Schools, pharmacies and plant-tissue laboratories ask us for a small bench that keeps dust and germs off open work.
We need a horizontal laminar flow clean bench on a wheeled stand, for one seated person.

1. Volume 1,000 a year. Cost to make: at most US$900, bought parts included.
2. The maker is a tube and sheet-metal shop that welds and powder-coats. No single tool may cost over $2,000, and no seal may depend on a fitter's feel.
3. Clear work space at least 700 mm wide, 400 deep and 400 high; work surface 650 to 750 mm above the floor.
4. Knee room at least 700 mm wide and 400 deep, from 200 to 600 mm above the floor.
5. Filtered air moves from the back toward the user, in three settings averaging 0.25 to 0.45 m/s. The filter stops 99.99% at 0.3 micron.
6. The front closes when idle. It opens with one hand and at most 15 N, stays open, leaves a gap at least 200 mm high, and when open does not project past the work surface.
7. A timed UV cycle disinfects the closed space; the lamp cannot light with the front open. Working light: 300 lx.
8. A supervisor can see the work from either side.
9. Inside surfaces are wiped with 70% ethanol.
10. The work surface bears 300 N on a palm-sized area.
11. Supply 110 V, at most 220 W, through a detachable cord with an IEC 60320 C13 connector.
12. Mass at most 100 kg. Depth at most 850 mm. It rolls straight through a 1,000 mm doorway. Nothing ships taller than 1,000 mm.
13. Parked, it resists a 100 N push at work-surface height. It stands on a 10 degree tilt in any direction (IEC 61010-1).
14. One person with hand tools washes the coarse dust filter monthly and changes the main filter on site.

---

**Where the air goes**

I start with the air, because it sets the depth and the power. A chamber 800 mm wide and 526 mm high has 0.42 m² of cross-section. At 0.45 m/s that is 0.19 m³/s, or 680 m³/h. With a spent filter I allow 340 Pa, so the air itself needs 0.19 x 340 = 64 W. A 160 W fan leaves power for the lamps but must reach 40% efficiency, which its maker's curve has still to show at 680 m³/h and 340 Pa.

The fan could stand behind the user's knees, and that would lower the mass centre. But its intake would then be near the floor, where the dust is, and its duct would cross the joint at which the bench must come apart for shipping. I put it in the head. Room air enters through the top, passes a washable pad, and goes through the fan and down a plenum behind the filter.

A box filter 292 mm deep would make the bench about 1,010 mm deep even with the work space cut to 400 mm, against 850 allowed. A stock 762 x 457 mini-pleat is only 69 mm deep. It leaves 58 mm behind it, where the air moves at 0.19 / (0.8 x 0.058) = 4.1 m/s. That is 10 Pa of velocity pressure. The filter is rated 110 Pa at 0.45 m/s and sees 0.6 m/s through its own face, so it resists with about 148 Pa, and this spreads the flow.

Ceiling, filter wall and plenum floor are one bent sheet, so no long seam lies between clean space and plenum except at the sides. The filter's foam is 8 mm thick and must be squeezed the same every time. Two steel rails, 74.2 mm deep, are welded to the wall, and two clamps screw down solid on them. The filter takes 69 mm of that depth and the foam gets 5.2, a squeeze of 35% that no fitter can alter.

**A front that stays out of the user's face**

The closed front is 465 mm long down its slope. As one leaf hinged at the top it would have to swing about 47 degrees to give a 200 mm gap, and its edge would stand some 300 mm past the worktop. A sliding sash needs guides and a counterweight. I split the front into two leaves. The lower one, 212 mm high, folds up against the upper one, and two 5 N magnets hold it there. The magnets are also the knobs. The posts lean back 11 degrees, so gravity keeps the shut leaves against their stops.

Both leaves are 5 mm acrylic. The lower one weighs 1.0 kg and takes about 9.8 x 107 / 198 = 5 N at a knob. Glass would be twice as heavy but still within 15 N, and it would stand ethanol. Against it are sixteen holes to drill before toughening, and a front that can fall shut from a raised position. Cost and breakage decided for acrylic, but it must be washed with soapy water, and the brief asks for ethanol. The side windows have no holes and do not move, so they are 5 mm toughened glass.

Two reed switches under the worktop's front corners are wired in series with the UV relay's coil. Both must sense the shut leaf's magnets before the lamp can light.

**Frame, sheet and the hundred kilograms**

A folded sheet cabinet without a frame would need heavier sheet at the corners, and aluminium profile with brackets costs more than a shop that welds steel tube needs to pay. I use one square tube, 30 x 1.5 mm, throughout. Panels are 1.2 mm steel, welded between the tubes. There is about 4.5 m² of sheet, so 1.5 mm would add 0.3 x 4.5 x 7.85 = 11 kg and take my estimate of 91 kg past 100.

The cabinet ships whole. The stand comes apart into two side frames, a rear frame and a U-shaped foot frame. Its crossbar is low and 250 mm back from the front, clear of the knees. Twelve M8 bolts join everything. Each goes in through a 22 mm hole, bears on the tube's far wall and is hidden by a plug. The front casters swivel and have brakes. The rear ones are fixed, each under a 95 mm stub of the same tube welded behind the rear leg, because the bench is top-heavy.

The worktop is 1.2 mm 304 stainless, since ethanol and sliding vessels would wear paint. It is the only stainless sheet, which serves the cost. Four cross rails carry it, 130 mm apart face to face. Take 300 N on an 80 mm palm and a strip 200 mm wide: 75 x (130 - 40) / 48 = 141 MPa. With three rails the gap is 210 mm and the stress 266 MPa, above the 210 MPa at which 304 yields.

**Making and buying**

At 1,000 a year laser, press brake and saw need no dedicated tools. They ask for one sheet thickness in most panels and holes kept clear of bends. The grille's 1,880 or so holes are punched on a turret. The pad and panel films are cut with cheap steel-rule dies. The leaves are routed, which leaves no heat stress to craze the acrylic. I buy the fan with its inlet ring, filter, lamps, ballast, casters, hinges, magnets, display, mains inlet and fasteners.

The side walls are welded first, then closed on chamber, deck and panels in a jig. After coating come rivet nuts, sealant, worktop and glass; then lamps, boards, fan and wiring; then filter, clamps and rear cover; last retainer, pad, grille and shield. The customer builds the stand and bolts the cabinet on. The cabinet weighs about 76 kg, so four people carry it on two bars that come in the box with their four M8 bolts. The bars are 1,400 mm of the same tube, drilled like the stand's top rails at 565 mm centres, and reach 375 mm in front of the front bolts and 460 mm behind the rear ones. They bolt to rivet nuts in the posts' outer faces, 432 mm above the cabinet's foot, clear of the stand and near the mass centre. Plugs close the nuts afterwards. With glass leaves and the bars that is (78 + 4) / 4 = 20.5 kg or 201 N each, and 201 x 460 / 1,547 = 60 MPa in a bar.

**Check against the brief**

1. Cost: not costed; parts and shop hours must be priced against the US$900 before release. The stock filter, one tube section, coated steel and a single stainless sheet serve it.
2. Tools: not costed; each needs a quote against the $2,000. Seals: met for the filter and rear cover, whose foam is squeezed down to steel stops, and for the fan, whose 15 mm mounts set the squeeze; **missed** for the caulked seams, which depend on the fitter and need a leak test. Steel seams must be welded tight before coating, and the others closed with die-cut gaskets screwed down to steel stops, whose flanges and screws are still to be designed.
3. Work space: met. It is 778 mm wide between the shield's stop screws, 449 deep at 400 mm height, and 481 high under the lamp holders. The surface is at 696 mm.
4. Knee room: met, 800 mm wide and 650 deep, above a foot rail that ends at 140 mm.
5. Air: the filter is class H14, which stops 99.995% at the worst particle size, so met. Speeds are to be tested. The outlet starts 49 mm above the worktop, so flow round low vessels needs a smoke test.
6. Front: the gap is met, at 202 mm under the middle hinges. The lower leaf takes 213 mm of the slope, and the lean, the hinge barrels and the worktop's bevel, on which the leaf ends below the surface, cost 11 mm of it; with 203 mm of slope only 192 mm would be left. The welding jig must hold the hinge line's height within the 2 mm to spare. Force is about 5 N to open and 10 N to pull the magnets off again, of 15 allowed: met. Staying open: met, as the folded leaf leans back on the upper one. Projection: met, its foremost screws are 23 mm behind the worktop's edge.
7. The interlock is met by its circuit. The cycle's timer, the UV dose, its leakage at the gaps beside and between the leaves, and the light level are to be tested.
8. View from the sides: met, through clear glass 435 mm high and at least 376 wide.
9. Ethanol: **missed** for the acrylic leaves, which must become toughened glass (2.1 x 5 = 11 N at a knob, 2.4 kg more), with the lower leaf's corner holes moved inward for toughening and a silicone strip on the edge that drops onto the worktop; glass and stainless stand it, and the paint is to be tested. Still to be worked out are the strip, pads between hinges and glass, and stays for the shield, without which a hand would have to hold 4.6 kg of glass.
10. Surface load: met for the worktop by the sum above. At a side edge the strip is only 140 mm wide, which gives 75 x 90 / 33.6 = 201 MPa even without the help of the sheet's run over the next rail: also met. With the hand at a front corner and the front wheels trailing inward, one caster carries about 220 N of the bench and 296 N of the hand, 516 N in all. That is over the 490 N of a 50 kg caster, so they are rated 70 kg, or 687 N: met.
11. Power: met, 160 + 9 + 18 + about 5 W for the electronics, 192 W even with both lamps and the fan on. The cord fits the C14 inlet on the back: met.
12. Mass: about 91 kg estimated, 93 with glass leaves and more with stays and locking front casters: to be weighed. Depth about 835 mm from a raised brake pedal to the rear stubs: met. Width 896 mm over the caster housings with the wheels trailing straight: met. Rolling straight: **missed**, because the rear forks are crimped to their stems, and a stem screwed tight can leave its wheel askew. A fixed caster whose fork is set straight and then clamped has still to be chosen. The cabinet is 863 mm high, which leaves 137 mm for pallet and packing: a standard 144 mm pallet is too high, so a lower one has to be chosen.
13. I estimate 134 N on each brake shoe, so 2 x 0.6 x 134 = 160 N of hold along the wheels' roll. A backward push of 100 N leaves (893 x 325 - 100 x 696) / 712 = 310 N on the braked front wheels, and so 0.6 x 310 = 186 N of floor grip: to be tested. The rear wheels are fixed, but the front swivels do not lock, so a sideways push first turns the front forks and shifts the bench: **missed** in that direction. The front casters must lock their swivels too; one that does has still to be chosen, and its pedal checked against the depth. With the mass centre estimated 985 mm up and 325 mm ahead of the rear wheels, it tips backward at 18 degrees: to be tested.
14. Service: met. The main filter is behind eight cover screws and four clamp screws. The pad is behind thirteen, which is tedious every month.

Two more weak spots remain. IEC 61010-1 pushes at the top edge with a fifth of the weight, 0.2 x 91 x 9.81 = 179 N, so the rear wheels must stand more than 0.2 x 1,525 = 305 mm behind the mass centre. Swivel casters under the rear legs would leave 185 mm when they trail inward, and 108 N would tip the bench backward. The fixed wheels stand 325 mm behind it, so that takes about 893 x 325 / 1,525 = 190 N. Only 20 mm are left for error in the mass centre, which must be measured before release, as longer stubs could add only 15 mm within the depth allowed. The bench belongs against a wall, and the push is to be tested from every side. And the folded shield can be raised further for loading but has no stay, so a hand must hold it. It needs a stay on each side that locks when raised and can bear glass leaves. Where the stays pivot on post and leaf, clear of the folded leaf over the whole swing, has still to be worked out.

**What can still topple, drop or leak**

The model that follows has no stays, no locks on the front swivels, no rear forks that can be set straight, no glass leaves and no gasketed seams yet, and the carrying bars and their bolts are not drawn. All hold up its release, the stays first, because people could be hurt.

design.py (build123d, millimetres) builds the pieces and their assembly, and ends with product, the parts list, where each made piece names the folder of its shop programs. Its other words: bodies: what moves as one, the first standing still; joins: how the copies of a body hold; joints: a tree, each at 0 in the pose drawn; after: joints that move first; holds_by: the pair that keeps a setting, or hand, or load; stops: copies that meet at the end of a range; followers: pushed along until they touch; springs: their two ends; cables: drawn only; order: each copy with the way it comes from, and how far; show: about six seconds of the product at work; carries: the load of its use; yearly: how many are made in a year; spec: the ratings, loads, sizes and flows of such a product; turn: leaves its place by turning; aside: pushed off its place meanwhile. Part 1 of 3:

FILE: design.py
"""Horizontal laminar flow clean bench, 34 inch, on a bolted stand; the shield's lower leaf is folded up."""
from math import atan, cos, degrees, dist, radians, sin, tan

from build123d import *
from build123d.topology import SkipClean

# Stock
TUBE, WALL, TUBE_R = 30, 1.5, 1.5  # square tube
T, T_HEAVY, T_SCREEN = 1.2, 2, 0.8  # sheet, bent at a radius of one thickness
HALF, M, LIP = TUBE / 2, T / 2, 20
CLEAR = {3: 3.4, 4: 4.5, 5: 5.5, 6: 6.6, 8: 9}  # holes by screw size
CLINCH = {3: 4.2, 4: 5.4, 5: 6.4}
RIVET_NUT = {5: 7.2, 8: 11.2, 10: 13.2}  # 0.2 over the nominal hole, for the powder coat; the nut swells to fill it
RIVET_NUT_HEAD, PLUG_HOLE, GROMMET_HOLE, HARNESS_HOLE, VENT, DRAIN = 0.8, 22, 8, 16, 4, 5
STANDOFF_M4, STUD_M4, SPRING = 7.1, 4, 0.5  # holes of a clinch standoff and a clinch stud; a spring washer pressed flat

# Stand
WIDTH, DEPTH, STAND_H = 860, 680, 555
INNER = WIDTH - 2 * TUBE
X_IN, X_POST = INNER / 2, WIDTH / 2 - HALF
Z_STAND, REAR_RAIL_DROP, FOOT_D = 110, 25, 400
BOLT_END, CABINET_BOLT_END = 100, 80
UPRIGHT_BOLTS = (BOLT_END, STAND_H - BOLT_END)
FOOT_BOLTS = (BOLT_END, FOOT_D - BOLT_END)
Y_FOOT = DEPTH - TUBE - FOOT_D
Y_CABINET_BOLTS = (CABINET_BOLT_END, DEPTH - CABINET_BOLT_END)
Y_CASTERS, STUB_L = (55, DEPTH + 60), 95  # the rear pair is fixed, on stubs behind the legs, against tipping
CASTER_PLATE, CASTER_STEM, STEM_L = (70, 25, 6), 10, 25
Z_CASTER = Z_STAND - CASTER_PLATE[2]
WHEEL_D, WHEEL_W, TRAIL, FORK_W, FORK_TOP = 63, 30, 27, 39, 92
AXLE, PEDAL_PIN, PEDAL_LIFT = (0, -TRAIL, WHEEL_D / 2), (0, -60, 80), 35
SHOE_PIN, BRAKE_PIN_D, Z_ROOF, ROOF_EDGE = (0, -30, 70), 5, 83, 7  # the fork's roof ends behind the pedal's pin
SHOE_W, SHOE_T, SHOE_TIP, Z_SHOE_TAIL, SHOE_BITE = FORK_W - 6, 2, 16, 69, 0.4  # with the brake set, the shoe dents the tread
CAM_R, HUMP_R, HUMP_H, PAST_CENTRE = 2, 7, 3, 5  # the pedal's greased cam snaps over a hump on the shoe
COIL_D, COIL_WIRE, COIL_L, Y_COIL = 12, 2, 20, -14  # the brake's spring, 26.5 long when free

# Cabinet
CABINET_H, HEAD_H, SETBACK, BACK_H = 860, 375, 95, 645
Z_BASE = Z_STAND + STAND_H
Z_SILL, Z_TOP = Z_BASE + TUBE, Z_BASE + CABINET_H
Z_HEAD, Z_SEAM = Z_TOP - HEAD_H, Z_BASE + BACK_H
LEAN = degrees(atan(SETBACK / (Z_HEAD - Z_BASE)))
SIN, COS, TAN = sin(radians(LEAN)), cos(radians(LEAN)), tan(radians(LEAN))
POST_L = (SETBACK + HALF - HALF / COS) / SIN
CARRY_AT = 440  # up the front posts: the bolts of the carrying bars, near the cabinet's mass centre
Y_HEAD = (SETBACK + DEPTH) / 2
SIDE_D = DEPTH - SETBACK - 2 * TUBE
Y_JAMB, Y_WALL = 520, 545
Y_CROSS_RAILS = (65, 225, 385, Y_WALL)  # close enough for the worktop to bear 300 N on a palm
CHAMBER_H = 526
Z_CEILING = Z_SILL + CHAMBER_H
Y_DRAIN = (Y_JAMB + DEPTH - TUBE) / 2  # the hollow side walls drain through the sills
PANE_T, PANE_CORNER, PANE_FRAME, PANE_PLAY, TAPE_T, X_PANE = 5, 3, 10, 2, 1.5, 411
BEAD_T, Y_BLOCKS = 6, (140, 420)
COVER_GAP, COVER_FOOT, COVER_POST, COVER_FOAM, COVER_FOAM_W = 1, 3, 6, 7, 10
COVER_SEAL = COVER_POST - T  # the cover seats on standoffs, its foam squeezed by 31%
COVER = (INNER - 2 * COVER_GAP, BACK_H - COVER_GAP - COVER_FOOT)
Z_COVER = Z_BASE + COVER_FOOT + COVER[1] / 2
COVER_SCREWS = [(x, z) for x in (-375, -125, 125, 375) for z in (-306, 306)]
HATCH, STIFFENER_L, STIFFENER_INSET = (770, 576), 560, 5
Y_BACK_FRAME, Z_BACK_FRAME = DEPTH - T - COVER_SEAL, Z_BASE + 2  # clear of the stand, so that the sills carry the cabinet

# Filter and outlet
FILTER, FILTER_D, FILTER_RIM, FILTER_FOAM, FILTER_SEAL = (762, 457), 69, 15, 8, 5.2  # a stock 30 x 18 inch mini-pleat
OUTLET, Z_FILTER, FILTER_FOAM_W = (740, 430), 960, 11
SCREEN = [side - 2 * (FILTER_FOAM_W + 1) for side in FILTER]
SCREEN_SLOT, SCREEN_STEP, SCREEN_COUNT = (3.5, 15), (5, 17), (144, 24)
RAIL_LEG, RAIL_HOLE, RAIL_PLAY = 25, 14, 1
RAIL_L, RAIL_H, Y_RAIL = FILTER[0] + 2 * (RAIL_PLAY + T_HEAVY), FILTER_SEAL + FILTER_D, FILTER[1] / 2 + RAIL_PLAY
CLAMP_W, CLAMP_LEG, X_CLAMPS = 30, 15, (-230, 230)

# Intake
GRILLE = (INNER - 2, SIDE_D - 2)
GRILLE_HOLE, GRILLE_PITCH, GRILLE_COLUMNS, GRILLE_ROWS = 9, (13, 15), 29, 33
GRILLE_SCREWS = [(x, y) for x in (-355, 355) for y in (-253, 253)]
PAD_SCREWS = [(x, y) for x in (-325, 0, 325) for y in (-240, 0, 240)]
PAD, PAD_T, RETAINER, RIB, RIB_L = (INNER, SIDE_D), 9, (INNER - 4, 496), 20, 460
PAD_POST, GRILLE_POST, LEDGE = 10, 12, 28  # with its screws out, the retainer lies on the ledges of the front and back panels

# Fan: 0.25 to 0.45 m/s through the chamber's 0.42 m2 is 380 to 680 m3/h, against 190 Pa with a new filter and 340 Pa with a spent one
Y_FAN, Y_DECK, Z_DECK = 435, 245, 1365
FAN_D, FAN_H, FAN_BOLTS, RING_BOLTS, RING_HOLE = 250, 99, 58, 214, 196
FAN_PLATE, DECK_HOLE = (410, 320), (300, 280)
CRADLE, T_CRADLE, SPACER_L, SPACER_BOLTS = (270, 270), 3, 120, 350  # the spacers stand 45 clear of the impeller
# The fan set weighs 65 N, its seal lifts 25 N and the plenum 34 N at most: the mounts stay pressed, and it bounces at 14 Hz, under the lowest speed
FAN_GASKET, FAN_GASKET_W, FAN_FOAM, BOBBIN_D, BOBBIN_H = (340, 320), 15, 22, 10, 15
BOBBINS = [(x, y) for x in (-193, 193) for y in (-140, 140)]
RING_D, THROAT_D, RING_H, RING_T, BELL_R = 230, 162, 26, 1, 16
FAN_GROMMET, GUARD_WIRE = (136, 100), 2

# Shield, measured down its slope from the top hinges' pins
LEAF_W, LEAF_T, UPPER_H, LOWER_H, LEAF_GAP = INNER - 4, 5, 252, 213, 1
HINGE_W, HINGE_T, HINGE_HOLES, KNUCKLE_D, PIN_D, PIN_H = 50, 4, 30, 9, 4, 5
X_HINGES, X_MAGNETS = (-340, 340), (-383, 383)
MAGNET_D, MAGNET_STUD, MAGNET_AT = 16, LEAF_T + 4, LOWER_H - 15
KNOB_H = 8  # the lower leaf's magnets are its knobs
STRIKE_H = 2 * PIN_H - KNOB_H
STOP_AT, BUFFER_D, BUFFER_L = 250, 11, 8
RAISE = 157  # until the magnets' caps meet the head
Y_TOE = SETBACK - PIN_H - (UPPER_H + LOWER_H) * SIN + (PIN_H + LEAF_T) * COS  # where the shut leaf leans on the worktop
Z_TOE = Z_HEAD - (UPPER_H + LOWER_H) * COS - (PIN_H + LEAF_T) * SIN
Y_NOSE, NOSE_RETURN = 2, 17

# Controls
X_PANEL, Z_PANEL, FASCIA, FASCIA_T, OVERLAY_T = 199, 1350, (170, 80), 0.5, 0.2
DISPLAY, X_DISPLAY, DISPLAY_HEADERS = (76, 62), -37, 72
KEY_D, KEY_TRAVEL, X_KEYS, KEY_PITCH = 19, 0.3, 44.5, 38
KEYS = [(X_KEYS + i * KEY_PITCH / 2, j * KEY_PITCH / 2) for j in (1, -1) for i in (-1, 1)] + [(X_KEYS, 0)]
X_INLET, Z_INLET, INLET, INLET_SCREWS = 355, 1397, (27.5, 31.5), 40

# Electrics in the head
BOARD_T, STANDOFF_H = 1.6, 10
KEY_BOARD, KEY_BOARD_HOLES = (172, 80), [(x, y) for x in (-80, 8, 80) for y in (-34, 34)]
KEY_PLUGS = {"relays": (-30, -28), "probe": (-58, -28)}
RELAY_BOARD, RELAY_BOARD_HOLES = (150, 96), [(x, y) for x in (-70, 70) for y in (-43, 43)] + [(-4, 23)]
TERMINALS, Y_TERMINALS, TERMINAL_PITCH = {"fan": -47.5, "light": -12.5, "uv": 12.5, "mains": 45}, 34, 7.5
RELAY_PLUGS = {"keys": (-32, -41), "reed": (18, -22)}
BOX, BOX_AT, BOX_H, BOX_PORTS, LID_HOLE = (180, 305), (305, -12.5), 70, [(-45, 22), (45, 22)], 12  # a closed box on the deck holds the mains parts
RELAY_BOARD_AT, BALLAST_AT, CAPACITOR_AT = (305, 20), (305, -120), (255, -66)
DECK_CLIPS, X_CEILING_CLIPS, Z_LINER_CLIPS = [(350, 105), (260, 105)], (200, -200), (800, 1200)
DECK_GROMMET, FLOOR_GROMMET, CONDUIT_D, X_CONDUIT, Y_CONDUIT = (376, 115), (380, 635), 12, 375, (42, 572)  # the way of the reed switches' leads
DECK_EARTHS = [(x, 178) for x in (380, 335, 290)]  # the supply's earth has the first stud to itself
FAN_EARTH, PAD_EARTH, WORKTOP_EARTH, FLOOR_EARTH = (192, 60), (325, 120), (320, 11.5), (320, 610)
RAIL_EARTH, COVER_EARTH = (-120, RAIL_HOLE), (-120, 20)
BALLAST_SCREWS, CAPACITOR_SCREW = 140, 22
LED_L, Y_LED, LED_SCREWS = 570, 150, 590
UV_L, UV_D, UV_DROP, Y_UV = 590, 26, 30, 200
X_HOLDER, HOLDER_SCREWS = UV_L / 2 + 0.5, [(21, -9), (21, 9)]
LAMP_SCREWS = [(s * LED_SCREWS / 2, Y_LED) for s in (-1, 1)] + [(s * (X_HOLDER + x), Y_UV + y) for s in (-1, 1) for x, y in HOLDER_SCREWS]
LAMP_GROMMETS, PROBE_AT = [(345, Y_LED), (345, Y_UV), (-345, Y_UV)], (375, 175)
REED, REEDS = (23, 8, 6), [(-371, 20), (371, 20)]  # one beside each magnet of the shut leaf, in 2 mT; they close at 1 mT

BASE = (Align.CENTER, Align.CENTER, Align.MIN)
HUNG = (Align.CENTER, Align.CENTER, Align.MAX)


def holes(d, places):
    """Round holes in the open sketch."""
    with Locations(*places):
        Circle(d / 2, mode=Mode.SUBTRACT)


def circle_of(d, count=4):
    return [(p.position.X, p.position.Y) for p in PolarLocations(d / 2, count, 45).local_locations]


def plate(size, thickness, *patterns, window=None, radius=2):
    """A flat piece on z = 0, with (diameter, places) of holes and a window in its middle."""
    with BuildPart() as piece:
        with BuildSketch():
            RectangleRounded(*size, radius)
            if window:
                RectangleRounded(*window, 3, mode=Mode.SUBTRACT)
            for d, places in patterns:
                holes(d, places)
        extrude(amount=thickness)
    return piece.part


def perforated(size, thickness, field, outlines):
    """A sheet with thousands of holes, as {place: outline}, built side by side in fields about this wide."""
    count = round(size[0] / field)
    seams = [-size[0] / 2, *[(k - count / 2) * field for k in range(1, count)], size[0] / 2]
    with BuildPart() as piece, SkipClean():
        extrude([Face(Wire.make_rect(b - a, size[1], Plane(((a + b) / 2, 0, 0))), [hole for (x, _), hole in outlines.items() if a < x < b])
                 for a, b in zip(seams, seams[1:])], thickness, (0, 0, 1), clean=False)
    return piece.part


def folded(section, length, t=T):
    """Bent sheet along x; the section is the (y, z) of its middle line."""
    with BuildPart() as piece:
        with BuildSketch(Plane.YZ):
            with BuildLine():
                FilletPolyline(*section, radius=1.5 * t)
            trace(line_width=t)
        extrude(amount=length / 2, both=True)
    return piece.part


def flanged(section, length, flanges, t=T):
    """The same with square bends; flanges: {leg: height} turned up at both ends of that leg, or at 0 run on flat."""
    with BuildPart() as piece:
        add(folded(section, length - 4 * t, t))
        for k, height in flanges.items():
            a, b = Vector(0, *section[k]), Vector(0, *section[k + 1])
            way = (b - a).normalized()
            a, b = a + way * 1.5 * t * (k > 0), b - way * 1.5 * t * (k < len(section) - 2)
            with Locations(Plane((a + b) / 2, way, Vector(1, 0, 0).cross(way))):
                if height:
                    add(folded([(s * (length - t) / 2, z) for s, z in ((-1, height), (-1, 0), (1, 0), (1, height))], (b - a).length, t))
                else:
                    Box((b - a).length, length, t)
    return piece.part


def pierce(d, places, plane, depth=T_HEAVY):
    """Round holes through the open part's sheet that lies on this plane."""
    with Locations(*[plane.location * Pos(x, y) for x, y in places]):
        Cylinder(d / 2, 2 * depth, mode=Mode.SUBTRACT)


def turned(*profile):
    """A round piece about z from its (radius, z) corners."""
    with BuildPart() as piece:
        with BuildSketch(Plane.XZ):
            Polygon(*profile, align=None)
        revolve(axis=Axis.Z)
    return piece.part


# ---- Tubes lie along x; they are mitred in the xy plane, where +y is the inside of their frame, but the front of the front and head posts
INSIDE, OUTSIDE, RIGHT, LEFT = (0, 1, 0), (0, -1, 0), (0, 0, 1), (0, 0, -1)


def tube(start, end, mitres=(0, 0), drilled=(), nuts=()):
    """drilled: (x, face, diameter); nuts: (x, y, face, thread) of countersunk rivet nuts."""
    with BuildPart() as piece:
        with BuildSketch(Plane.YZ.offset(start - TUBE)):
            RectangleRounded(TUBE, TUBE, TUBE_R)
            Rectangle(TUBE - 2 * WALL, TUBE - 2 * WALL, mode=Mode.SUBTRACT)
        extrude(amount=end - start + 2 * TUBE)
        split(bisect_by=Plane((start, 0, 0), z_dir=(1, -tan(radians(mitres[0])), 0)))
        split(bisect_by=Plane((end, 0, 0), z_dir=(-1, tan(radians(mitres[1])), 0)))
        for x, face, d in drilled:
            with Locations(Plane(Vector(x, 0, 0) + Vector(face) * HALF, z_dir=face)):
                Hole(d / 2, 2 * WALL)
        for x, y, face, thread in nuts:
            with Locations(Plane(Vector(x, y, 0) + Vector(face) * HALF, z_dir=face)):
                CounterSinkHole(RIVET_NUT[thread] / 2, RIVET_NUT[thread] / 2 + RIVET_NUT_HEAD, 2 * WALL, 90)
    return piece.part


def mitred(length, drilled=(), nuts=()):
    return tube(HALF, length - HALF, (45, -45), drilled, nuts)


def bolt_holes(places):
    """The bolt goes in through the large hole and bears on the far wall."""
    return [hole for x in places for hole in ((x, INSIDE, PLUG_HOLE), (x, OUTSIDE, CLEAR[8]))]


def bottom_rail(face):
    return mitred(DEPTH, [(Y_CASTERS[0], OUTSIDE, 2 * CASTER_STEM)], [(Y_FOOT + y, 0, face, 8) for y in FOOT_BOLTS])


STOP_Y = HALF + PIN_H * COS - PIN_H - LEAF_T - BUFFER_D / 2  # the stop's buffer lies against the upper leaf


def front_post(face):
    return tube(0, POST_L, (-LEAN, -LEAN / 2), nuts=[(STOP_AT, STOP_Y, face, 5), (CARRY_AT, 0, LEFT if face == RIGHT else RIGHT, 8)])


def make_front_leg():
    return mitred(STAND_H)


def make_rear_leg():
    return mitred(STAND_H, nuts=[(z, 0, RIGHT, 8) for z in UPRIGHT_BOLTS])


def make_top_rail():
    return mitred(DEPTH, bolt_holes(Y_CABINET_BOLTS))


def make_left_bottom_rail():
    return bottom_rail(RIGHT)


def make_right_bottom_rail():
    return bottom_rail(LEFT)


def make_rear_upright():
    return tube(0, STAND_H, drilled=bolt_holes(UPRIGHT_BOLTS))


def make_rear_rail():
    return tube(TUBE, INNER - TUBE, drilled=[(X_IN, LEFT, VENT)])


def make_foot_arm():
    return tube(HALF, FOOT_D, (45, 0), bolt_holes(FOOT_BOLTS))


def make_foot_rail():
    return mitred(INNER)


def make_rear_stub():  # carries a fixed caster behind the rear leg
    return tube(0, STUB_L, drilled=[(Y_CASTERS[1] - DEPTH, OUTSIDE, 2 * CASTER_STEM)])


def make_sill():
    return tube(TUBE / COS + HALF * TAN, DEPTH - TUBE, (LEAN, 0), [(Y_DRAIN, INSIDE, DRAIN)], [(y, 0, OUTSIDE, 8) for y in Y_CABINET_BOLTS])


def make_cross_rail():  # under the worktop
    return tube(0, INNER, drilled=[(X_IN + X_CONDUIT, face, CONDUIT_D + 0.2) for face in (INSIDE, OUTSIDE)])


def make_left_front_post():
    return front_post(RIGHT)


def make_right_front_post():
    return front_post(LEFT)


def make_head_post():
    return tube(0, CABINET_H - T - POST_L * COS, (LEAN / 2, 0))


def make_rear_post():
    return tube(0, CABINET_H - T, nuts=[(CARRY_AT * COS, 0, RIGHT, 8)])


def make_post_cap():
    return plate((TUBE, TUBE), T, radius=TUBE_R)


def make_caster_plate():
    with BuildPart() as piece:
        Box(*CASTER_PLATE, align=HUNG)
        CounterSinkHole(RIVET_NUT[CASTER_STEM] / 2, RIVET_NUT[CASTER_STEM] / 2 + RIVET_NUT_HEAD, counter_sink_angle=90)  # for the rivet nut of an M10 stem
    return piece.part


# ---- Bent sheet
def channel(height, leg, t=T):
    m = t / 2
    return [(leg, m), (m, m), (m, height - m), (leg, height - m)]


def ledged(height):
    """A channel whose upper leg steps down to the ledge that carries the intake."""
    ledge = height - T - GRILLE_POST + M
    return channel(height, TUBE)[:3] + [(TUBE - M, height - M), (TUBE - M, ledge), (TUBE + LEDGE, ledge)]


FRONT_SECTION = ledged(HEAD_H)
SIDE_SECTION = channel(HEAD_H, TUBE - T)
BACK_SECTION = ledged(Z_TOP - Z_SEAM)
BACK_FRAME_SECTION = channel(Z_SEAM - Z_BACK_FRAME, TUBE - T - COVER_SEAL)
PLENUM_SECTION = [(TUBE - T, M), (M, M), (M, DEPTH - TUBE - Y_JAMB)]
STIFFENER_SECTION = [(LIP, M), (M, M), (M, TUBE)]
CHAMBER_SECTION = [(SETBACK + T + M - Y_WALL, CHAMBER_H + LIP), (SETBACK + T + M - Y_WALL, CHAMBER_H + M), (M, CHAMBER_H + M), (M, M), (Y_BACK_FRAME - T - Y_WALL, M)]
CHAMBER_FLANGES = {1: -LIP, 2: LIP, 3: 0}  # ceiling and filter wall lap the liners
DECK_SECTION = [(Y_DECK - LIP - Y_FAN, Z_CEILING + T + M - Z_DECK), (Y_DECK - Y_FAN, Z_CEILING + T + M - Z_DECK), (Y_DECK - Y_FAN, -M),
                (DEPTH - T - M - Y_FAN, -M), (DEPTH - T - M - Y_FAN, -LIP)]
BEVEL = Z_TOE - Z_SILL - Y_TOE - M * 2 ** 0.5  # z - y along the middle of the worktop's 45 degree edge
WORKTOP_SECTION = [(Y_WALL, M), (M - BEVEL, M), (Y_NOSE + M, Y_NOSE + M + BEVEL), (Y_NOSE + M, T + M - TUBE), (Y_NOSE + NOSE_RETURN, T + M - TUBE)]
RAIL_SECTION, CLAMP_SECTION = channel(RAIL_H, RAIL_LEG, T_HEAVY), channel(CLAMP_W, CLAMP_LEG, T_HEAVY)
RAIL_TABS = {1: RAIL_LEG}
BOX_WALL_SECTION = channel(BOX_H, LIP)
BOX_LID_SECTION = [(s * (BOX[0] / 2 - M), z) for s, z in ((-1, 0.5 - BOX_H), (-1, M), (1, M), (1, 0.5 - BOX_H))]


def about(centre, places):
    return [(centre[0] + x, centre[1] + y) for x, y in places]


HINGE_XS = [x + s * HINGE_HOLES / 2 for x in X_HINGES for s in (-1, 1)]
INLET_HOLES = [(s * INLET_SCREWS / 2, 0) for s in (-1, 1)]
LEDGE_HOLES = [(x, y + Y_HEAD - SETBACK) for x, y in GRILLE_SCREWS if y < 0]
DECK_SCREWS = about(BALLAST_AT, [(s * BALLAST_SCREWS / 2, 0) for s in (-1, 1)]) + about(CAPACITOR_AT, [(0, CAPACITOR_SCREW)])


def make_front_panel():
    controls = (X_PANEL, Z_PANEL - Z_HEAD)
    with BuildPart() as piece:
        add(folded(FRONT_SECTION, INNER))
        with BuildSketch(Plane.XZ), Locations((controls[0] + X_DISPLAY, controls[1])):
            RectangleRounded(*DISPLAY, 3)
        extrude(amount=-T, mode=Mode.SUBTRACT)
        pierce(KEY_D + 1, about(controls, KEYS), Plane.XZ)
        pierce(CLINCH[3], about(controls, KEY_BOARD_HOLES), Plane.XZ)
        pierce(CLINCH[5], [(x, HINGE_HOLES / 2) for x in HINGE_XS], Plane.XZ)
        pierce(STANDOFF_M4, LEDGE_HOLES, Plane.XY.offset(HEAD_H - GRILLE_POST))
    return piece.part


def make_side_panel():
    with BuildPart() as piece:
        add(folded(SIDE_SECTION, SIDE_D))
        pierce(DRAIN, [(s * (Y_DRAIN - Y_HEAD), 10) for s in (-1, 1)], Plane.XY)
    return piece.part


def make_back_panel():
    inlet = (-X_INLET, Z_INLET - Z_SEAM)
    with BuildPart() as piece:
        add(folded(BACK_SECTION, INNER))
        with BuildSketch(Plane.XZ), Locations(inlet):
            RectangleRounded(*INLET, 3)  # for a fused IEC 60320 C14 inlet
        extrude(amount=-T, mode=Mode.SUBTRACT)
        pierce(CLINCH[3], about(inlet, INLET_HOLES), Plane.XZ)
        pierce(STANDOFF_M4, LEDGE_HOLES, Plane.XY.offset(Z_TOP - Z_SEAM - GRILLE_POST))
    return piece.part


def make_back_frame():
    with BuildPart() as piece:
        add(folded(BACK_FRAME_SECTION, INNER))
        with BuildSketch(Plane.XZ), Locations((0, Z_COVER - Z_BACK_FRAME)):
            RectangleRounded(*HATCH, 3)
        extrude(amount=-T, mode=Mode.SUBTRACT)
        pierce(STANDOFF_M4, about((0, Z_COVER - Z_BACK_FRAME), COVER_SCREWS), Plane.XZ)
    return piece.part


def make_plenum_side():
    return folded(PLENUM_SECTION, Z_HEAD - Z_SILL)


def make_chamber():
    """Ceiling, filter wall and plenum floor in one; the outlet is its only opening to the plenum."""
    ceiling, floor = Plane((0, -Y_WALL, CHAMBER_H)), Plane((0, -Y_WALL, 0))
    with BuildPart() as piece:
        add(flanged(CHAMBER_SECTION, INNER, CHAMBER_FLANGES))
        with BuildSketch(Plane.XZ), Locations((0, Z_FILTER - Z_SILL)):
            RectangleRounded(*OUTLET, 3)
        extrude(amount=-T, mode=Mode.SUBTRACT)
        pierce(CLINCH[4], LAMP_SCREWS, ceiling)
        pierce(GROMMET_HOLE, LAMP_GROMMETS + [PROBE_AT], ceiling)
        pierce(GROMMET_HOLE, [FLOOR_GROMMET], floor)
        pierce(STUD_M4, [FLOOR_EARTH], floor)
    return piece.part


def make_fan_deck():  # parts suction from pressure
    with BuildPart() as piece:
        add(folded(DECK_SECTION, INNER))
        with BuildSketch():
            RectangleRounded(*DECK_HOLE, 10)
        extrude(amount=-T, mode=Mode.SUBTRACT)
        pierce(CLINCH[4], BOBBINS + DECK_SCREWS, Plane.XY)
        pierce(CLINCH[3], about(RELAY_BOARD_AT, RELAY_BOARD_HOLES), Plane.XY)
        pierce(STUD_M4, DECK_EARTHS, Plane.XY)
        pierce(GROMMET_HOLE, [DECK_GROMMET], Plane.XY)
    return piece.part


def make_box_wall():  # its legs point outward, so that the lid's screws lie outside the box
    with BuildPart() as piece:
        add(folded(BOX_WALL_SECTION, BOX[0] - 5))
        pierce(HARNESS_HOLE, BOX_PORTS, Plane.XZ)
        pierce(CLINCH[4], [(0, LID_HOLE)], Plane.XY.offset(BOX_H))
    return piece.part


def make_box_lid():  # keeps fingers, drips and dust off the mains parts, and overhangs the cable ports
    with BuildPart() as piece:
        add(folded(BOX_LID_SECTION, BOX[1] + 2 * LIP))
        pierce(CLEAR[4], [(s * (BOX[1] / 2 + LID_HOLE), 0) for s in (-1, 1)], Plane.XY)
    return piece.part


def make_worktop():
    with BuildPart() as piece:
        add(folded(WORKTOP_SECTION, INNER - 2))
        pierce(STUD_M4, [WORKTOP_EARTH], Plane.XY.offset(T - TUBE))
    return piece.part


def make_cover_stiffener():
    with BuildPart() as piece:
        add(folded(STIFFENER_SECTION, STIFFENER_L))
        pierce(STUD_M4, [COVER_EARTH], Plane.XZ)
    return piece.part


def make_filter_rail():  # stiffens the wall; its end tabs centre the filter within 1 mm, and its depth sets the gasket's squeeze at 35%
    with BuildPart() as piece:
        add(flanged(RAIL_SECTION, RAIL_L, RAIL_TABS, T_HEAVY))
        pierce(CLINCH[5], [(x, RAIL_HOLE) for x in X_CLAMPS], Plane.XY.offset(RAIL_H))
        pierce(STUD_M4, [RAIL_EARTH], Plane.XY.offset(RAIL_H))
    return piece.part


def make_filter_clamp():  # lies across the filter's back and is screwed down solid on both rails
    with BuildPart() as piece:
        add(folded(CLAMP_SECTION, 2 * (Y_RAIL + RAIL_LEG), T_HEAVY))
        pierce(CLEAR[5], [(s * (Y_RAIL + RAIL_HOLE), CLAMP_W / 2) for s in (-1, 1)], Plane.XZ)
    return piece.part


# ---- Flat pieces
def make_liner():  # the inner skin of a side wall, in (y, z) from the sill
    front, rear, head, top = SETBACK + TUBE, DEPTH - TUBE, Z_HEAD - Z_SILL, Z_TOP - Z_SILL
    with BuildPart() as piece:
        with BuildSketch():
            Polygon((Y_JAMB, 0), (rear, 0), (rear, top), (front, top), (front, head), (Y_JAMB, head), align=None)
            holes(2 * DRAIN, [(Y_DRAIN, top - 2 * TUBE)])  # vents the hollow wall to the fan's suction
        extrude(amount=T)
    return piece.part


def side_window(inset):
    """The opening between sill, front post, head and jamb, in (y, z) from the sill."""
    front, height = (TUBE + inset) / COS + TUBE * TAN, Z_HEAD - Z_SILL - inset
    return [(front + inset * TAN, inset), (Y_JAMB - inset, inset), (Y_JAMB - inset, height), (front + height * TAN, height)]


def window_rim(inset, thickness):
    with BuildPart() as piece:
        with BuildSketch():
            Polygon(*side_window(inset), align=None)
            Polygon(*side_window(PANE_FRAME), align=None, mode=Mode.SUBTRACT)
        extrude(amount=thickness)
    return piece.part


def make_pane_frame():
    return window_rim(0, T)


def bead(k):
    """Lies along x from corner k of the window to the next, and laps the glass by 8 mm."""
    corners, angles = side_window(0), (90 - LEAN, 90, 90, 90 + LEAN)
    with BuildPart() as piece:
        with BuildSketch():
            Trapezoid(dist(corners[k], corners[(k + 1) % 4]), PANE_FRAME, angles[k] / 2, angles[(k + 1) % 4] / 2, align=Align.MIN)
        extrude(amount=BEAD_T)
    return piece.part


def make_sill_bead():
    return bead(0)


def make_jamb_bead():
    return bead(1)


def make_head_bead():
    return bead(2)


def make_post_bead():
    return bead(3)


def make_side_pane():
    with BuildPart() as piece:
        with BuildSketch() as outline:
            Polygon(*side_window(PANE_PLAY), align=None)
            fillet(outline.vertices(), PANE_CORNER)
        extrude(amount=PANE_T)
    return piece.part


def make_rear_cover():
    return plate(COVER, T, (CLEAR[4], COVER_SCREWS))


def make_fan_plate():
    return plate(FAN_PLATE, T_HEAVY, (RING_HOLE, [(0, 0)]), (CLINCH[4], circle_of(RING_BOLTS)), (CLEAR[4], BOBBINS), (CLEAR[6], circle_of(SPACER_BOLTS)),
                 (HARNESS_HOLE, [FAN_GROMMET]), (STUD_M4, [FAN_EARTH]), radius=5)


def make_fan_cradle():  # carries the motor, and hangs from the fan plate on four spacers
    return plate(CRADLE, T_CRADLE, (CLEAR[4], circle_of(FAN_BOLTS)), (CLEAR[6], circle_of(SPACER_BOLTS)), radius=10)


def grille_holes():
    """Two fields of staggered columns; a pad screw takes the place of a hole."""
    field = [(side * i * GRILLE_PITCH[0], (j - (rows - 1) / 2) * GRILLE_PITCH[1]) for side in (-1, 1) for i in range(1, GRILLE_COLUMNS + 1)
             for rows in [GRILLE_ROWS - 1 + i % 2] for j in range(rows)]
    return [p for p in field if p not in PAD_SCREWS]


def make_grille():
    patterns = (GRILLE_HOLE, grille_holes()), (CLEAR[4], GRILLE_SCREWS), (CLEAR[3], PAD_SCREWS)
    return perforated(GRILLE, T, 7 * GRILLE_PITCH[0], {p: Wire.make_circle(d / 2, Plane((*p, 0))) for d, places in patterns for p in places})


def screen_slots():
    (dx, dy), (columns, rows) = SCREEN_STEP, SCREEN_COUNT
    return [((i - (columns - 1) / 2) * dx, (j + i % 2 / 2 - rows / 2 + 0.25) * dy) for i in range(columns) for j in range(rows)]


def make_outlet_screen():  # lies on the filter's rim inside the gasket, and comes out with the filter
    return perforated(SCREEN, T_SCREEN, 4 * SCREEN_STEP[0], {p: Wire.make_rect(*SCREEN_SLOT, Plane((*p, 0))) for p in screen_slots()})


def make_prefilter():  # goes over the standoffs, and is nipped between retainer and grille
    return plate(PAD, PAD_T, (6, PAD_SCREWS), (9, GRILLE_SCREWS))


def make_pad_retainer():
    x, y = PAD_SCREWS[-1]
    with BuildPart() as piece:
        add(plate(RETAINER, T, (CLINCH[3], PAD_SCREWS), (STUD_M4, [PAD_EARTH])))
        with BuildSketch():
            with GridLocations(x, y, 2, 2):
                RectangleRounded(x - RIB, y - RIB, 5)
            with GridLocations(x + RETAINER[0] / 2, y, 2, 2):
                RectangleRounded(RETAINER[0] / 2 - x - RIB, y - RIB, 5)
        extrude(amount=T, mode=Mode.SUBTRACT)
    return piece.part


def make_grille_rib():  # under the retainer's middle bar, against sag
    return folded(STIFFENER_SECTION, RIB_L)


def leaf(bottom, hinge_rows, magnet_row):
    """A leaf hangs toward -y from the pins of its hinges."""
    with BuildPart() as piece:
        with BuildSketch():
            with Locations((0, -(bottom + LEAF_GAP) / 2)):
                RectangleRounded(LEAF_W, bottom - LEAF_GAP, 2)
            holes(6, [(x, -y) for x in HINGE_XS for y in hinge_rows])
            holes(5, [(x, -magnet_row) for x in X_MAGNETS])
        extrude(amount=LEAF_T)
    return piece.part


def make_upper_leaf():
    return leaf(UPPER_H - LEAF_GAP, (HINGE_HOLES / 2, UPPER_H - HINGE_HOLES / 2), UPPER_H - MAGNET_AT)


def make_lower_leaf():
    return leaf(LOWER_H, (HINGE_HOLES / 2,), MAGNET_AT)


def make_overlay():  # one closed film over display and keys, which are pressed through it
    return plate(FASCIA, OVERLAY_T)


def make_fascia():  # the spacer under the overlay
    with BuildPart() as piece:
        add(plate(FASCIA, FASCIA_T, (KEY_D + 1, KEYS)))
        with BuildSketch(), Locations((X_DISPLAY, 0)):
            RectangleRounded(*DISPLAY, 3)
        extrude(amount=FASCIA_T, mode=Mode.SUBTRACT)
    return piece.part


def make_key_board():
    return plate(KEY_BOARD, BOARD_T, (3.2, KEY_BOARD_HOLES))


def make_relay_board():
    return plate(RELAY_BOARD, BOARD_T, (3.2, RELAY_BOARD_HOLES))


# ---- Bought: fasteners
def screw(d, length, head_d, head_h, socket=0):
    """A socket cap screw, or a pan head with a cross recess."""
    with BuildPart() as piece:
        Cylinder(head_d / 2, head_h, align=BASE)
        fillet(piece.edges().sort_by(Axis.Z)[-1], head_h * (0.1 if socket else 0.5))
        Cylinder(d / 2, length, align=HUNG)
        with BuildSketch(Plane.XY.offset(head_h)):
            if socket:
                RegularPolygon(socket / 2, 6, major_radius=False)
            else:
                Rectangle(d, d / 4)
                Rectangle(d / 4, d)
        extrude(amount=-0.55 * head_h, mode=Mode.SUBTRACT)
    return piece.part


def countersunk_screw(length):
    with BuildPart() as piece:
        add(turned((0, 0), (0, -length), (2.5, -length), (2.5, -3.1), (5.6, 0)))
        with BuildSketch():
            RegularPolygon(1.5, 6, major_radius=False)
        extrude(amount=-2.2, mode=Mode.SUBTRACT)
    return piece.part


def nut(d, flats, height):
    with BuildPart() as piece:
        with BuildSketch():
            RegularPolygon(flats / 2, 6, major_radius=False)
            holes(d, [(0, 0)])
        extrude(amount=height)
    return piece.part


def lock_nut(d, flats, height, overall):
    with BuildPart() as piece:
        add(nut(d, flats, height))
        add(bush(d, 0.9 * flats, overall))
    return piece.part


def bush(bore, outside, height):
    return turned((bore / 2, 0), (outside / 2, 0), (outside / 2, height), (bore / 2, height))


def stud(d, length):
    return turned((0, 0), (d / 2, 0), (d / 2, length), (0, length))


def clinch_nut(d, outside, height):
    return turned((d / 2, -0.9), (CLINCH[d] / 2, -0.9), (CLINCH[d] / 2, 0), (outside / 2, 0), (outside / 2, height), (d / 2, height))


def rivet_nut(d, length):
    r = RIVET_NUT[d] / 2
    return turned((d / 2, 0), (d / 2, -length), (r, -length), (r, -RIVET_NUT_HEAD), (r + RIVET_NUT_HEAD, 0))


def make_thread_plug():  # closes a nut of the carrying bars
    return turned((0, -8), (4, -8), (4, 0), (8, 0), (8, 1.5), (0, 1.5))


def make_hole_plug():
    r = PLUG_HOLE / 2
    return turned((0, 0), (r - 1.2, 0), (r - 1.2, -6), (r - 0.3, -6), (r + 0.4, -WALL - 0.5), (r + 0.4, -WALL), (r, -WALL), (r, 0), (r + 1.5, 0), (r + 1.5, 1), (r - 1, 2), (0, 2))


def grommet(sheet, hole=GROMMET_HOLE, bore=5):
    r, rim = hole / 2, 0.625 * hole
    return turned((bore / 2, -1.5), (rim, -1.5), (rim, 0), (r, 0), (r, sheet), (rim, sheet), (rim, sheet + 1.5), (bore / 2, sheet + 1.5))


def make_fan_spacer():
    with BuildPart() as piece:
        with BuildSketch():
            RegularPolygon(5, 6, major_radius=False)
        extrude(amount=SPACER_L)
        with Locations((0, 0, 0), (0, 0, SPACER_L)):
            Cylinder(3, 30, mode=Mode.SUBTRACT)
    return piece.part


# ---- Bought: seals, at their free thickness; strip from the roll is butted at the corners and drawn as one ring
def make_glazing_tape():
    return window_rim(PANE_PLAY, TAPE_T)


def make_setting_block():
    return plate((40, PANE_PLAY), PANE_T, radius=0.2)


def make_cover_gasket():  # 5 kPa
    return plate([side + 2 * COVER_FOAM_W for side in HATCH], COVER_FOAM, window=HATCH)


def make_filter_gasket():  # closed-cell EPDM foam, 35 kPa: 230 N on each clamp screw
    return plate(FILTER, FILTER_FOAM, window=[side - 2 * FILTER_FOAM_W for side in FILTER])


def make_fan_gasket():  # squeezed by a third
    return plate(FAN_GASKET, FAN_FOAM, window=[side - 2 * FAN_GASKET_W for side in FAN_GASKET])


# ---- Bought: casters, on the floor under their stems, trailing toward -y
SHOE_SLOPE = degrees(atan((AXLE[1] - PEDAL_PIN[1]) / (PEDAL_PIN[2] - AXLE[2])))  # square to the line from the axle to the pedal's pin
SHOE = Pos(AXLE) * Rot(SHOE_SLOPE, 0, 0) * Pos(0, 0, (WHEEL_D + SHOE_T) / 2 - SHOE_BITE)
HUMP, COIL_SEAT = (SHOE * Pos(0, 0, SHOE_T / 2 + HUMP_H - HUMP_R)).position, Pos(0, Y_COIL, Z_SHOE_TAIL + SHOE_T / 2)


def make_caster_stem():
    seat = Z_CASTER - SPRING
    with BuildPart() as piece:
        add(turned((0, FORK_TOP - 8), (6, FORK_TOP - 8), (6, FORK_TOP), (28, FORK_TOP), (28, FORK_TOP + 2), (24, FORK_TOP + 5), (18, FORK_TOP + 5), (16, FORK_TOP + 4),
                   (CASTER_STEM / 2, FORK_TOP + 4), (CASTER_STEM / 2, seat + STEM_L), (0, seat + STEM_L)))
        with BuildSketch(Plane.XY.offset(FORK_TOP + 4)):
            RegularPolygon(8.5, 6, major_radius=False)
        extrude(amount=seat - FORK_TOP - 4)
    return piece.part


def fork(nose, trail=TRAIL):
    axle = (-trail, WHEEL_D / 2)
    with BuildPart() as piece:
        with BuildSketch(Plane.YZ):
            Polygon((26, 86), (nose, 86), (nose, 74), (-trail - 15, 62), (-trail - 10, WHEEL_D / 2), (-trail + 8, WHEEL_D / 2 - 6), (20, 60), align=None)
            with Locations(axle):
                Circle(10)
        extrude(amount=FORK_W / 2, both=True)
        with Locations((0, 0, Z_ROOF)):
            Box(FORK_W - 5, 200, 80, align=HUNG, mode=Mode.SUBTRACT)
        add(turned((6.1, 80), (33, 80), (33, 88), (30, FORK_TOP), (6.1, FORK_TOP)))
        with Locations((0, 0, 80)):
            Cylinder(6.1, 12, align=BASE, mode=Mode.SUBTRACT)
        with BuildSketch(Plane.YZ), Locations(axle):
            Circle(4)
        extrude(amount=FORK_W / 2 + 9, both=True)
        for side in (-1, 1):
            with BuildSketch(Plane.YZ.offset(side * FORK_W / 2)), Locations(axle):
                RegularPolygon(6.5, 6, major_radius=False)
            extrude(amount=side * 6)
    return piece.part


def make_caster_fork():
    return fork(-26, 0)  # fixed, with its wheel right under the stem


def make_brake_fork():
    with BuildPart() as piece:
        add(fork(PEDAL_PIN[1] - 5))
        with Locations((0, PEDAL_PIN[1], 86)):
            Box(FORK_W - 5, 2 * ROOF_EDGE, 8, mode=Mode.SUBTRACT)
        for pin, proud in ((PEDAL_PIN, 3), (SHOE_PIN, 1)):
            with BuildSketch(Plane.YZ), Locations(pin[1:]):
                Circle(BRAKE_PIN_D / 2)
            extrude(amount=FORK_W / 2 + proud, both=True)
        with Locations(COIL_SEAT):
            Cylinder(COIL_D / 2 + 0.5, COIL_L, align=BASE, mode=Mode.SUBTRACT)
    return piece.part


def make_caster_wheel():
    with BuildPart() as piece:
        Cylinder(WHEEL_D / 2, WHEEL_W)
        fillet(piece.edges().filter_by(GeomType.CIRCLE), 5)
        for side in (-1, 1):
            with BuildSketch(Plane.XY.offset(side * WHEEL_W / 2)):
                Circle(21)
                holes(20, [(0, 0)])
            extrude(amount=-side * 3, mode=Mode.SUBTRACT)
        Cylinder(8, FORK_W - 5.4)
        Hole(4.1)
    return piece.part


def make_brake_shoe():
    """A rocker: the spring on its tail lifts it off the tread and against the pedal's cam."""
    tip = (SHOE * Pos(0, -SHOE_TIP)).position
    knee = tip.Y + (Z_SHOE_TAIL - tip.Z) / tan(radians(SHOE_SLOPE))
    with BuildPart() as piece:
        with Locations(HUMP):
            Cylinder(HUMP_R, SHOE_W, rotation=(0, 90, 0))
        split(bisect_by=Plane(SHOE))
        add(folded([(tip.Y, tip.Z), (knee, Z_SHOE_TAIL), (Y_COIL + COIL_D / 2 + 1, Z_SHOE_TAIL)], SHOE_W, SHOE_T))
        with Locations(Pos(SHOE_PIN) * Rot(0, 90, 0)):
            Cylinder(BRAKE_PIN_D / 2 + SHOE_T, SHOE_W)
            Hole(BRAKE_PIN_D / 2 + 0.1)
        with Locations(COIL_SEAT):
            Cylinder(COIL_D / 2 - COIL_WIRE - 0.5, 2, align=BASE)
    return piece.part


def make_brake_pedal():
    """About its pin, pressed down: the cam is past centre, so the shoe holds the pedal against the fork's roof."""
    span, past = dist(HUMP, PEDAL_PIN), radians(PAST_CENTRE)
    cam = span * cos(past) - ((HUMP_R + CAM_R) ** 2 - (span * sin(past)) ** 2) ** 0.5  # its nose lies on the hump
    with BuildPart() as piece:
        with BuildSketch(Plane.YZ):
            Circle(5.5)
            with Locations(Rot(0, 0, SHOE_SLOPE + PAST_CENTRE - 90) * Pos(cam / 2, 0)):
                SlotCenterToCenter(cam, 2 * CAM_R)
            Rectangle(2 * ROOF_EDGE, Z_ROOF - PEDAL_PIN[2], align=Align.MIN)  # its stop when down
            Rectangle(ROOF_EDGE, 5, PEDAL_LIFT, align=Align.MIN)  # its stop when up
            Polygon((0, 5), (-14, 4), (-14, 1), (0, 0), align=None)
            holes(BRAKE_PIN_D + 0.2, [(0, 0)])
        extrude(amount=FORK_W / 2 - 3, both=True)
        add(folded([(-9, 3), (-16, 3), (-23, -16), (-27, -36), (-35, -42)], FORK_W + 1, 2))
        for y, z in ((-18.5, -1), (-20.5, -6.5), (-22.5, -12)):  # tread ribs
            with Locations((0, y, z)):
                Cylinder(1.2, 22, rotation=(0, 90, 0))
    return piece.part

# ---- Bought: shield hardware; the hinge's pin lies along x
def hinge_half(knuckles, bore):
    with BuildPart() as piece:
        with Locations((0, -(HINGE_W / 2 + PIN_H) / 2, -PIN_H)):
            add(plate((HINGE_W, HINGE_W / 2 - PIN_H), HINGE_T, radius=1.5))
        for k in knuckles:
            with BuildSketch(Plane.YZ.offset(k * HINGE_W / 5)):
                Circle(KNUCKLE_D / 2)
                Polygon((0, 0), (-PIN_H - 2, HINGE_T - PIN_H), (-PIN_H - 2, -PIN_H), (0, -KNUCKLE_D / 2), align=None)
                holes(bore, [(0, 0)])
            extrude(amount=HINGE_W / 10 - 0.15, both=True)
        with Locations(*[(s * HINGE_HOLES / 2, -HINGE_HOLES / 2, HINGE_T - PIN_H) for s in (-1, 1)]):
            CounterSinkHole(CLEAR[5] / 2, 5.6, HINGE_T, 90)
    return piece.part


def make_hinge_leaf():
    return hinge_half((-2, 0, 2), PIN_D)


def make_hinge_flap():
    return hinge_half((-1, 1), PIN_D + 0.1)


def make_magnet():  # a waisted knob; its disc lies 2 mm under the face
    r = MAGNET_D / 2
    return turned((0, -MAGNET_STUD), (2, -MAGNET_STUD), (2, 0), (r - 2, 0), (r - 2, 3), (r, 4), (r, KNOB_H), (3.5, KNOB_H), (2.5, KNOB_H - 1), (0, KNOB_H - 1))


def make_magnet_strike():
    return turned((0, -MAGNET_STUD), (2, -MAGNET_STUD), (2, 0), (MAGNET_D / 2, 0), (MAGNET_D / 2, STRIKE_H), (0, STRIKE_H))


def make_magnet_cap():
    with BuildPart() as piece:
        Cylinder(MAGNET_D / 2, 6, align=BASE)
        fillet(piece.edges().sort_by(Axis.Z)[-1], 4)
        Cylinder(2, 5, align=BASE, mode=Mode.SUBTRACT)
    return piece.part


# ---- Bought: air
def make_hepa_filter():
    media = [side - 2 * FILTER_RIM for side in FILTER]
    with BuildPart() as piece:
        with BuildSketch():
            Rectangle(*FILTER)
            Rectangle(*media, mode=Mode.SUBTRACT)
        extrude(amount=FILTER_D)
        with BuildSketch(Plane.XY.offset(5)), GridLocations(12, 0, 60, 1):
            Rectangle(8, media[1])
        extrude(amount=FILTER_D - 10)
    return piece.part


def make_fan_stator():
    with BuildPart() as piece:
        add(turned((0, 0), (37, 0), (37, 12), (6, 12), (6, 50), (0, 50)))
        with Locations(*circle_of(FAN_BOLTS)):
            Cylinder(2, 10, align=BASE, mode=Mode.SUBTRACT)
    return piece.part


def make_fan_impeller():
    r = FAN_D / 2
    with BuildPart() as piece:
        add(turned((6.05, 12.2), (20, 12.2), (20, 14), (46, 14), (46, 22), (r, 22), (r, 24), (46, 24), (46, 62), (38, 70), (0, 70), (0, 50.2), (6.05, 50.2)))
        with BuildSketch(Plane.XY.offset(24)):
            with BuildLine(mode=Mode.PRIVATE) as blade:
                RadiusArc((88, 0), (95, 78), -110)
            with PolarLocations(0, 7):
                SlotArc(blade.edge(), 2)
        extrude(amount=56)
        add(turned((84, FAN_H), (84, 88), (87, 82), (94, 79), (r, 79), (r, 81), (95, 81), (89, 84), (86, 89), (86, FAN_H)))
    return piece.part


def make_inlet_ring():  # the bell mouth runs out straight in the impeller's eye
    with BuildPart() as piece:
        with BuildSketch(Plane.XZ):
            with BuildLine():
                FilletPolyline((RING_D / 2, RING_T / 2), (THROAT_D / 2, RING_T / 2), (THROAT_D / 2, -RING_H), radius=BELL_R)
            trace(line_width=RING_T)
        revolve(axis=Axis.Z)
        pierce(CLEAR[4], circle_of(RING_BOLTS), Plane.XY)
    return piece.part


def make_finger_guard():
    with BuildPart() as piece:
        with BuildSketch():
            for r in range(100, 0, -10):
                Circle(r)
                Circle(r - GUARD_WIRE, mode=Mode.SUBTRACT)
            for angle in (45, -45):
                Rectangle(RING_BOLTS, GUARD_WIRE, rotation=angle)
            with Locations(*circle_of(RING_BOLTS)):
                Circle(4.5)
            holes(CLEAR[4], circle_of(RING_BOLTS))
        extrude(amount=GUARD_WIRE)
    return piece.part


def make_fan_mount():
    return turned((0, -10), (2, -10), (2, 0), (BOBBIN_D / 2, 0), (BOBBIN_D / 2, BOBBIN_H), (2, BOBBIN_H), (2, BOBBIN_H + 10), (0, BOBBIN_H + 10))


# ---- Bought: electrics
def cased(size, foot, screws):
    """A box on z = 0 whose foot takes M4 screws."""
    with BuildPart() as piece:
        Box(*size, align=BASE)
        fillet(piece.edges().filter_by(Axis.X).group_by(Axis.Z)[-1], min(size) / 3)
        add(plate(foot, 2, (CLEAR[4], screws)))
    return piece.part


def make_led_lamp():
    return cased((LED_L, 22, 35), (LED_SCREWS + 14, 22), [(s * LED_SCREWS / 2, 0) for s in (-1, 1)])


def make_ballast():
    return cased((BALLAST_SCREWS - 16, 40, 28), (BALLAST_SCREWS + 12, 40), [(s * BALLAST_SCREWS / 2, 0) for s in (-1, 1)])


def make_fan_capacitor():
    return cased((46, 28, 36), (16, 2 * CAPACITOR_SCREW + 12), [(0, CAPACITOR_SCREW)])


def make_uv_lamp():  # G13 caps
    with BuildPart() as piece:
        Cylinder(UV_D / 2, UV_L, rotation=(0, 90, 0))
        with GridLocations(0, 12.7, 1, 2):
            Cylinder(1.2, UV_L + 14, rotation=(0, 90, 0))
    return piece.part


def make_lamp_holder():  # G13: the pins go up the slot and turn a quarter
    with BuildPart() as piece:
        with BuildSketch(Plane.YZ):
            Rectangle(28, UV_DROP, align=(Align.CENTER, Align.MAX))
            with Locations((0, -UV_DROP)):
                Circle(14)
        extrude(amount=12)
        with BuildSketch(Plane.YZ), Locations((0, -UV_DROP)):
            Circle(7.55)
            Rectangle(3, 15, align=(Align.CENTER, Align.MAX))
        extrude(amount=8, mode=Mode.SUBTRACT)
        Box(28, 28, 2, align=(Align.MIN, Align.CENTER, Align.MAX))
        pierce(CLEAR[4], HOLDER_SCREWS, Plane.XY)
    return piece.part


def make_mains_inlet():  # IEC 60320 C14 over its fuse drawer; the panel's face is z = 0
    with BuildPart() as piece:
        with BuildSketch() as flange:
            Polygon((-15, -17), (15, -17), (27, 0), (15, 17), (-15, 17), (-27, 0), align=None)
            fillet(flange.vertices(), 4)
            holes(CLEAR[3], INLET_HOLES)
        extrude(amount=3)
        with BuildSketch():
            RectangleRounded(INLET[0] - 0.5, INLET[1] - 0.5, 3)
        extrude(amount=-20)
        with BuildSketch(Plane.XY.offset(3)):
            Polygon((-12, -3), (12, -3), (12, 8), (7, 13.5), (-7, 13.5), (-12, 8), align=None)
        extrude(amount=-17, mode=Mode.SUBTRACT)
        with Locations((0, -10, 3)):
            Box(22, 8, 1, align=BASE)
        with Locations((-7, 3, -28), (7, 3, -28)):
            Box(2, 4, 26, align=BASE)
        with Locations((0, 7, -28)):
            Box(2, 4, 29, align=BASE)
    return piece.part


def make_inlet_boot():  # stretched by 6% over the inlet's body, it covers the tabs
    with BuildPart() as piece:
        with BuildSketch():
            RectangleRounded(INLET[0] + 2.5, INLET[1] + 2.5, 4.5)
        extrude(amount=-41)
        with BuildSketch():
            RectangleRounded(INLET[0] - 2.2, INLET[1] - 2.2, 2.2)
        extrude(amount=-39.5, mode=Mode.SUBTRACT)
        Hole(4)
    return piece.part


def make_display():  # on two headers on the key board's face, z = 0; it stays behind the panel
    with BuildPart() as piece:
        with GridLocations(DISPLAY_HEADERS, 0, 2, 1):
            Box(2.5, 20, 2.5, align=BASE)
        with Locations((0, 0, 2.5)):
            Box(DISPLAY[0] + 2, DISPLAY[1] + 2, 5.8, align=BASE)
    return piece.part


def make_key_switch():
    with BuildPart() as piece:
        Box(12, 12, 4, align=BASE)
        with Locations((0, 0, 1)):
            Cylinder(3.05, 3, align=BASE, mode=Mode.SUBTRACT)
    return piece.part


def make_key():  # its cap ends right under the overlay
    top = STANDOFF_H + FASCIA_T
    with BuildPart() as piece:
        add(turned((0, 1 + KEY_TRAVEL), (3, 1 + KEY_TRAVEL), (3, 7), (KEY_D / 2, 7), (KEY_D / 2, top), (0, top)))
        fillet(piece.edges().sort_by(Axis.Z)[-1], 1)
    return piece.part


def make_reed_switch():
    with BuildPart() as piece:
        Box(*REED, align=HUNG)
    return piece.part


def make_temperature_probe():
    r = GROMMET_HOLE / 2
    return turned((0, -25), (2, -25), (2, -5), (r + 0.5, -1), (r + 0.5, 0), (r, 0), (r, T), (r + 2, T), (r + 2, T + 4), (0, T + 4))


def make_cable_clip():  # the cable runs along y
    with BuildPart() as piece:
        Box(16, 16, 1.5, align=BASE)
        Box(12, 6, 11.5, align=BASE)
        with Locations((0, 0, 6)):
            Box(9, 6, 8, mode=Mode.SUBTRACT)
    return piece.part


def make_earth_lug():
    with BuildPart() as piece:
        add(bush(4.3, 9, 0.8))
        with Locations((-11, 0, 0)):
            Box(14, 4, 0.8, align=BASE)
        with Locations((-14, 0, 0)):
            Box(8, 4, 4, align=BASE)
    return piece.part


# ---- Places
def at(origin, x, z):
    return Plane(origin, x, z).location


def spread(place, points, z=0):
    return [place * Pos(x, y, z) for x, y in points]


X, Y, Z = Vector(1, 0, 0), Vector(0, 1, 0), Vector(0, 0, 1)
SIDES, FLIP = (-1, 1), Rot(180, 0, 0)
Z_FOOT = Z_STAND + HALF
POSTS = [at((s * X_POST, HALF / COS, Z_BASE), (0, SIN, COS), X) for s in SIDES]
HEAD_POSTS = [at((s * X_POST, SETBACK + HALF, Z_BASE + POST_L * COS), Z, X) for s in SIDES]
